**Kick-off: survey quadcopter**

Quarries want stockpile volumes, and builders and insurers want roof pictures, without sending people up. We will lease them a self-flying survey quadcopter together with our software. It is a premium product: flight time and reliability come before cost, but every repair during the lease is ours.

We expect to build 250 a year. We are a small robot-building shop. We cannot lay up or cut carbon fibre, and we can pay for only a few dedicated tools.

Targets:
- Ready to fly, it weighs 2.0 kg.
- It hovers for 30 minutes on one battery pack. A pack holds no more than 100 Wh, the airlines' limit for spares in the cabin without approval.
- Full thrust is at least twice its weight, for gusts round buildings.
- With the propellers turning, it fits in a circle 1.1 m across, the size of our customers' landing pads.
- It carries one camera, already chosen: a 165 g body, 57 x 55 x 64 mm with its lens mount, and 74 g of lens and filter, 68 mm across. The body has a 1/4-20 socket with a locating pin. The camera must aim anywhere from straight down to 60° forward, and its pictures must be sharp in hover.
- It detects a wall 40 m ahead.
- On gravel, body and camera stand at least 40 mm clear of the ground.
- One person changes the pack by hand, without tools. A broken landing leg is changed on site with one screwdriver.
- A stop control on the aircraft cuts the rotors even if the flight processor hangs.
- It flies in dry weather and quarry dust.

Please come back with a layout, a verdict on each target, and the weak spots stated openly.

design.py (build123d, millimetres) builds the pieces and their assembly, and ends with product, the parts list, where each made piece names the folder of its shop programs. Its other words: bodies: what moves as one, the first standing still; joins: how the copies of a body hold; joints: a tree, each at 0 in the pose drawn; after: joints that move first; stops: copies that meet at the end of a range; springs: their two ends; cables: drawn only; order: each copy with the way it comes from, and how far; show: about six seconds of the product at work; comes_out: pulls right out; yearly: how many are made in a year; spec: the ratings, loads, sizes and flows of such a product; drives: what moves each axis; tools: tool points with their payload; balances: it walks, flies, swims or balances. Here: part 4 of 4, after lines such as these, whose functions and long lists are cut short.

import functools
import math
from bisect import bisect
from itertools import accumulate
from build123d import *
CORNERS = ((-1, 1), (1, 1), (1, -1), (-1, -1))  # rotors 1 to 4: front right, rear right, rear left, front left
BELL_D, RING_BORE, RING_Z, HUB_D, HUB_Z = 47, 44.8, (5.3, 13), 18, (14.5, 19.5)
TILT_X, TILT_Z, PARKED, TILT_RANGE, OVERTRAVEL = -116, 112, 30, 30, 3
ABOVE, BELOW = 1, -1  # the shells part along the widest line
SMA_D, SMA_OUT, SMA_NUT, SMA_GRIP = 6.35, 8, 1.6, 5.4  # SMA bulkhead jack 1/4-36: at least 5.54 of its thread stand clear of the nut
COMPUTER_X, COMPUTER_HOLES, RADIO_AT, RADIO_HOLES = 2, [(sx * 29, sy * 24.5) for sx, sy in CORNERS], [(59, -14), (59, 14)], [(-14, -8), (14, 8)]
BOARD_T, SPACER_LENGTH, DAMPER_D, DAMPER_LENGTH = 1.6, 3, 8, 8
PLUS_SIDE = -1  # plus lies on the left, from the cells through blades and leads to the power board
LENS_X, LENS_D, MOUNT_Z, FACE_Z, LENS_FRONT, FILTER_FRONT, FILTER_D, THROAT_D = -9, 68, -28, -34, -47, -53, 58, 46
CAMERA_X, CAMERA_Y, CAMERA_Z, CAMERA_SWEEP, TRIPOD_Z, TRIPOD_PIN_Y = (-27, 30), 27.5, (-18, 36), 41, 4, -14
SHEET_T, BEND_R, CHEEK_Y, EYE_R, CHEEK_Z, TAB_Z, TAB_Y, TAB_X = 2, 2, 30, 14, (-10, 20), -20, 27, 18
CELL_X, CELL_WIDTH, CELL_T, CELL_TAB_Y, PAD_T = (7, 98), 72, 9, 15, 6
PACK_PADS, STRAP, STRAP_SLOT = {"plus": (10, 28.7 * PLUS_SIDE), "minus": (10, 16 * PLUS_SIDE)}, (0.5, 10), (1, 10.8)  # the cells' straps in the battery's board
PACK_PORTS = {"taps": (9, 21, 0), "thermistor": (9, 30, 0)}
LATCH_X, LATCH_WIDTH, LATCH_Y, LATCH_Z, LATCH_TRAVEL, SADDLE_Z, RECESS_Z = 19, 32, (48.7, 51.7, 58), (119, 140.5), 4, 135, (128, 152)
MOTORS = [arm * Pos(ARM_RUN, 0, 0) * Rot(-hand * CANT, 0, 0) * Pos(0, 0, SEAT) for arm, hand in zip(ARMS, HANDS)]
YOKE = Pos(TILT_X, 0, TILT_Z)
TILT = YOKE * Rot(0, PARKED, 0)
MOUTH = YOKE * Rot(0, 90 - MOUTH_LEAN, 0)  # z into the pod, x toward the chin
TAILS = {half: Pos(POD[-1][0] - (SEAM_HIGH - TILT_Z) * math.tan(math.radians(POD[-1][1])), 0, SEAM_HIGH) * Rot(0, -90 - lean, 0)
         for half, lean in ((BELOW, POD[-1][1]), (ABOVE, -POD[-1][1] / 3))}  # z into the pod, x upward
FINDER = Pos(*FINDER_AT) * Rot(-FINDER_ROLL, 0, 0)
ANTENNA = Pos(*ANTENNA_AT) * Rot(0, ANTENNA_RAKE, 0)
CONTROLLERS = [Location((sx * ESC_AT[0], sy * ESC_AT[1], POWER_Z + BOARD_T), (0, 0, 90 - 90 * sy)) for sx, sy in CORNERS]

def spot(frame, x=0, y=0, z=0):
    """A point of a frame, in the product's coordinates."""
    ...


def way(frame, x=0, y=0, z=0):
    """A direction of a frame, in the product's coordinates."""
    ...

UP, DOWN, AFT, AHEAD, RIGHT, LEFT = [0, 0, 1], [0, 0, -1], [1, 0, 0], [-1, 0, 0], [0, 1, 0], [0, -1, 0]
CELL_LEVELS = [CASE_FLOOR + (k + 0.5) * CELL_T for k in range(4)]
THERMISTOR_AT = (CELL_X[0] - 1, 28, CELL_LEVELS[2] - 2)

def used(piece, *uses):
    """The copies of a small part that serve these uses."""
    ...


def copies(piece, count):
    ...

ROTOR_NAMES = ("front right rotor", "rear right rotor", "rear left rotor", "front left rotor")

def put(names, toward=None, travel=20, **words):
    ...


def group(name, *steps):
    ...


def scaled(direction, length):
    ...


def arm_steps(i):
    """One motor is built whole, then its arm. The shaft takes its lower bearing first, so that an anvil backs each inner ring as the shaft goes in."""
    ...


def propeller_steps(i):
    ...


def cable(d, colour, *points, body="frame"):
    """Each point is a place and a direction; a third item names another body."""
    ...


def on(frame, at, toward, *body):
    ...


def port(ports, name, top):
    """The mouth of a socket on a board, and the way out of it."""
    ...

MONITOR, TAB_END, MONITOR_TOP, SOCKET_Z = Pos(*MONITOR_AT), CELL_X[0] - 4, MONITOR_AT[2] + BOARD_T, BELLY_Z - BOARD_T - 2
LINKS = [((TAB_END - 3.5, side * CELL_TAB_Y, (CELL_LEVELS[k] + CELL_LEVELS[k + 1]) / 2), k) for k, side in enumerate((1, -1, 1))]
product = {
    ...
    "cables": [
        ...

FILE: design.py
        cable(1.1, "black", ((RADIO_AT[1][0] + 13.5, RADIO_AT[1][1] + 9, SOCKET_Z + 1.2), RIGHT), ((62, 33, 75), AHEAD), ((18, -14, 66), AHEAD), ((-24, 38, 72), (-0.8, 0.6, 0.2)),
              on(ANTENNA, (0, -15, 14), (-0.5, 1, 0)), on(ANTENNA, (0, -6, 13.5), RIGHT), on(ANTENNA, (0, 0, 6), DOWN)),
        cable(0.5, "orange", on(TILT, (CAMERA_X[1] + 2, 0, CHEEK_Z[1] + 3.5), AFT, "camera"), on(YOKE, (47, 0, 8), UP), on(YOKE, (42, 0, 26), UP),
              on(YOKE, (45.5, 0, 31), AFT), on(YOKE, (48.5, 0, 26), DOWN), on(YOKE, (55, 0, 18), (1, 0, -2)), on(YOKE, (59, 0, 11), AFT), on(YOKE, (64, 0, 4), DOWN),
              ((-52, 0, 86), DOWN), ((-42, 0, SOCKET_Z), AFT), ((COMPUTER_X - 31, 0, SOCKET_Z), AFT)),
        cable(0.5, "orange", on(TILT, (CAMERA_X[1] + SHEET_T + 2, 16, TRIPOD_Z + 5.5), UP), on(TILT, (CAMERA_X[1] + 1, 6, CHEEK_Z[1] + 3.5), LEFT), body="camera"),
        *(cable(0.5, "grey", ((TAB_END, at[1], CELL_LEVELS[k]), AHEAD), (at, UP), ((TAB_END, at[1], CELL_LEVELS[k + 1]), AFT), body="battery") for at, k in LINKS),
        cable(STRAP[0], "red", ((TAB_END, PLUS_SIDE * CELL_TAB_Y, CELL_LEVELS[3]), AHEAD), (spot(MONITOR, *PACK_PADS["plus"], BOARD_T), DOWN), body="battery"),
        cable(STRAP[0], "black", ((TAB_END, PLUS_SIDE * CELL_TAB_Y, CELL_LEVELS[0]), AHEAD), (spot(MONITOR, *PACK_PADS["minus"]), UP), body="battery"),
        # The cell taps rise from pin 1 of their socket, on the left: 3.7, 7.4 and 11.1 V
        *(cable(0.8, "white", ((TAB_END, at[1] + 5, CELL_LEVELS[k + 1]), AHEAD), ((TAB_END - 6, PACK_PORTS["taps"][1] + k - 1, MONITOR_TOP + 2.5 + k), (-1, 0, -0.4 - 0.6 * k)),
                on(MONITOR * Pos(0, k - 1, 0), port(PACK_PORTS, "taps", BOARD_T)[0], AHEAD), body="battery") for at, k in LINKS),
        cable(0.8, "white", (THERMISTOR_AT, (-1, 0, -1)), on(MONITOR, port(PACK_PORTS, "thermistor", BOARD_T)[0], AHEAD), body="battery"),
    ],
    "order": [
        *(step for i in range(4) for step in arm_steps(i)),
        group("power stage", put("Power board-1"), put(copies("Speed controller", 4), UP), put("Inlet socket-1", DOWN), put(used("Board damper", "flight"), UP),
              put(used("Nut M3", "flight") + used("Spacer", "power"), DOWN)),
        group("idler", put(["Idler bearing outer-1", "Idler bearing inner-1"]), put("Idler pin-1", RIGHT)),
        group("gimbal", put("Cradle-1"), put(used("Clinch nut", "nose"), way(TILT, z=1), 5), put("Camera pin-1", way(TILT, x=1)),
              put(["Tilt motor stator-1", "Tilt motor rotor-1"], LEFT), put(used("Screw M2.5x6", "rotor"), RIGHT, 10), put("Yoke-1", AFT, 60),
              put(used("Screw M2.5x6", "stator"), LEFT), put("@idler", RIGHT),
              put([*used("Screw M3x10", "idler"), "Stop screw-1"], RIGHT), put(used("Lock nut", "cradle"), LEFT, 5),
              put(used("Damper", "yoke"), AFT), put(used("Lock nut", "yoke"), AHEAD, 5), put("Camera-1", way(TILT, x=-1), 60), put("Tripod screw-1", way(TILT, x=1), 10),
              put("Camera gyro-1", way(TILT, x=1), 5), put("Balance weight-1", way(TILT, z=1)), put(used("Screw M3x10", "weight"), way(TILT, z=1))),
        group("belly boards", put("Bay floor-1"), put(used("Standoff", "floor"), UP), put(["Computer-1", "Upload radio-1", "Command radio-1"], DOWN),
              put(used("Screw M2.5x6", "boards"), DOWN)),
        group("top", put("Upper shell-1"), put(used("Insert M3", "shell"), DOWN, 8), put("Tail mesh-1", way(TAILS[ABOVE], z=1), 5), put(["Ground plane-1", "Power key-1"], UP),
              put("Satellite antenna-1", UP), put("Cap gasket-1", UP), put("Top cap-1", UP), put(used("Tapping screw 2.2", "cap"), DOWN)),
        group("finder", put("Rangefinder-1"), put("Rangefinder bracket-1", way(FINDER, y=-1)), put(used("Screw M2.5x6", "finder"), way(FINDER, y=-1))),
        group("cheek", put("Fairing-1"), put(used("Insert M2.5", "bracket"), UP, 8), put(copies("Rangefinder window", 2), AHEAD),
              put("Antenna jack-1", path=[way(ANTENNA, z=SMA_OUT + 6.3), way(ANTENNA, y=-15), scaled(UP, 90)]),
              put("Antenna nut-1", way(ANTENNA, z=-1)), put("@finder", path=[scaled(LEFT, 50), scaled(UP, 80)]), put(used("Screw M2.5x6", "bracket"), UP)),
        group("hull", put("Lower shell-1"), put("Chin mesh-1", way(MOUTH, z=1), 5), put("Gill mesh-1", RIGHT, 5), put("Belly mesh-1", UP, 5),
              put("@cheek", UP, 110)),
        *(group(f"{name} latch", put(f"Latch {name}-1"), put(f"Latch spring-{k + 1}", DOWN)) for k, name in enumerate(("left", "right"))),
        group("lid", put("Battery lid-1"), put("@left latch", LEFT), put("@right latch", RIGHT)),
        group("monitor", put("Battery board-1"), put("Battery socket-1", UP)),
        group("bulkhead", put("Bulkhead-1"), put(used("Insert M3", "posts"), UP, 8), put(used("Insert M3", "ledge"), DOWN, 8), put(used("Insert M3", "plug", "cheeks"), AFT, 8),
              put("Battery plug-1", AFT), put(used("Shoulder screw", "plug"), AFT)),
        # The deck lies on a stand of the legs' height, so that each arm rests on its foot and in its clamp until the upper plate is screwed down
        group("airframe", put("Battery tray-1"), put(used("Insert M3", "deck"), UP, 8), put(copies("Latch keeper", 2), UP), put("@bulkhead", DOWN), put("Lower plate-1", UP),
              put(used("Screw M3x6", "bulkhead"), UP), put("@power stage", UP, 30), put(used("Screw M3x10", "power"), UP), put("Inlet plug-1", path=[scaled(DOWN, 10), scaled(AFT, 20)]),
              put(copies("Arm clamp", 4), UP), *(put(f"@arm {n}", UP, 30) for n in range(1, 5)), put(copies("Arm clamp", 8)[4:], UP), put("Upper plate-1", UP),
              put(used("Screw M3x25", "clamps"), UP, 30),
              *(put(f"Motor plug-{i + 1}", path=[way(place, y=-6), [-2.6 * sx, 0, 0], scaled(UP, 20)]) for i, (place, (sx, _)) in enumerate(zip(CONTROLLERS, CORNERS))),
              put("Flight board-1", UP), put(used("Screw M3x5", "flight"), UP), put(["Satellite receiver-1", "Compass-1"], UP), put(used("Tapping screw 2.2", "receiver"), UP),
              put("@top", UP, 40), put(used("Screw M3x6", "shell"), DOWN),
              put("@gimbal", path=[[-3, 0, 0], [0, 0, -90]]), put(used("Screw M3x6", "yoke"), AFT), put("@belly boards", DOWN), put(used("Screw M3x6", "floor"), DOWN),
              put("@hull", DOWN, 120), put(used("Screw M3x8", "belly") + used("Screw M2.5x6", "belly"), DOWN, 45), put(used("Screw M3x5", "cheeks"), AFT),
              put("Antenna-1", way(ANTENNA, z=-1), 8), put("Nose housing-1", way(MOUTH, z=-1), 100), put(used("Screw M2.5x6", "nose"), way(TILT, z=-1)),
              put("Lens-1", way(TILT, z=-1), 15, turn={"at": spot(TILT, LENS_X), "axis": way(TILT, z=1), "angle": 60}),
              put(["Filter rim-1", "Filter glass-1"], way(TILT, z=-1), 8), *(step for i in range(4) for step in propeller_steps(i))),
        # The battery pack. It is the pack that slides into the airframe, with both latches pressed down
        put("Battery case-1"), *(put(name, UP, 50) for name in copies("Cell", 4)), put(["Cell pad-1", "Thermistor-1"], UP), put("@monitor", path=[[3, 0, 0], [0, 0, 45]]),
        put(used("Tapping screw 2.2", "monitor"), UP, 45), put("@lid", UP, 30), put(used("Tapping screw 2.9", "lid"), DOWN, 35),
        put("@airframe", AHEAD, 165, aside={f"Latch {name}-1": scaled(DOWN, LATCH_TRAVEL) for name in ("left", "right")}),
    ],
    "show": [{"move": {"camera tilt": TILT_RANGE, **{name: 360 for name in ROTOR_NAMES}}, "seconds": 1.5, "steady": True},
             {"move": {"camera tilt": -TILT_RANGE, **{name: 2160 for name in ROTOR_NAMES}}, "seconds": 3, "steady": True},
             {"move": {"camera tilt": 0, **{name: 2880 for name in ROTOR_NAMES}}, "seconds": 1.5, "steady": True}],
    "spec": {"grams": 2000, "volts": 14.8, "watts": 190, "run_hours": 0.5,
             "loads": [{"on": f"Motor bell-{i + 1}", "newtons": 14, "way": way(motor, z=1), "at": spot(motor, z=HUB_Z[1])} for i, motor in enumerate(MOTORS)]},
}
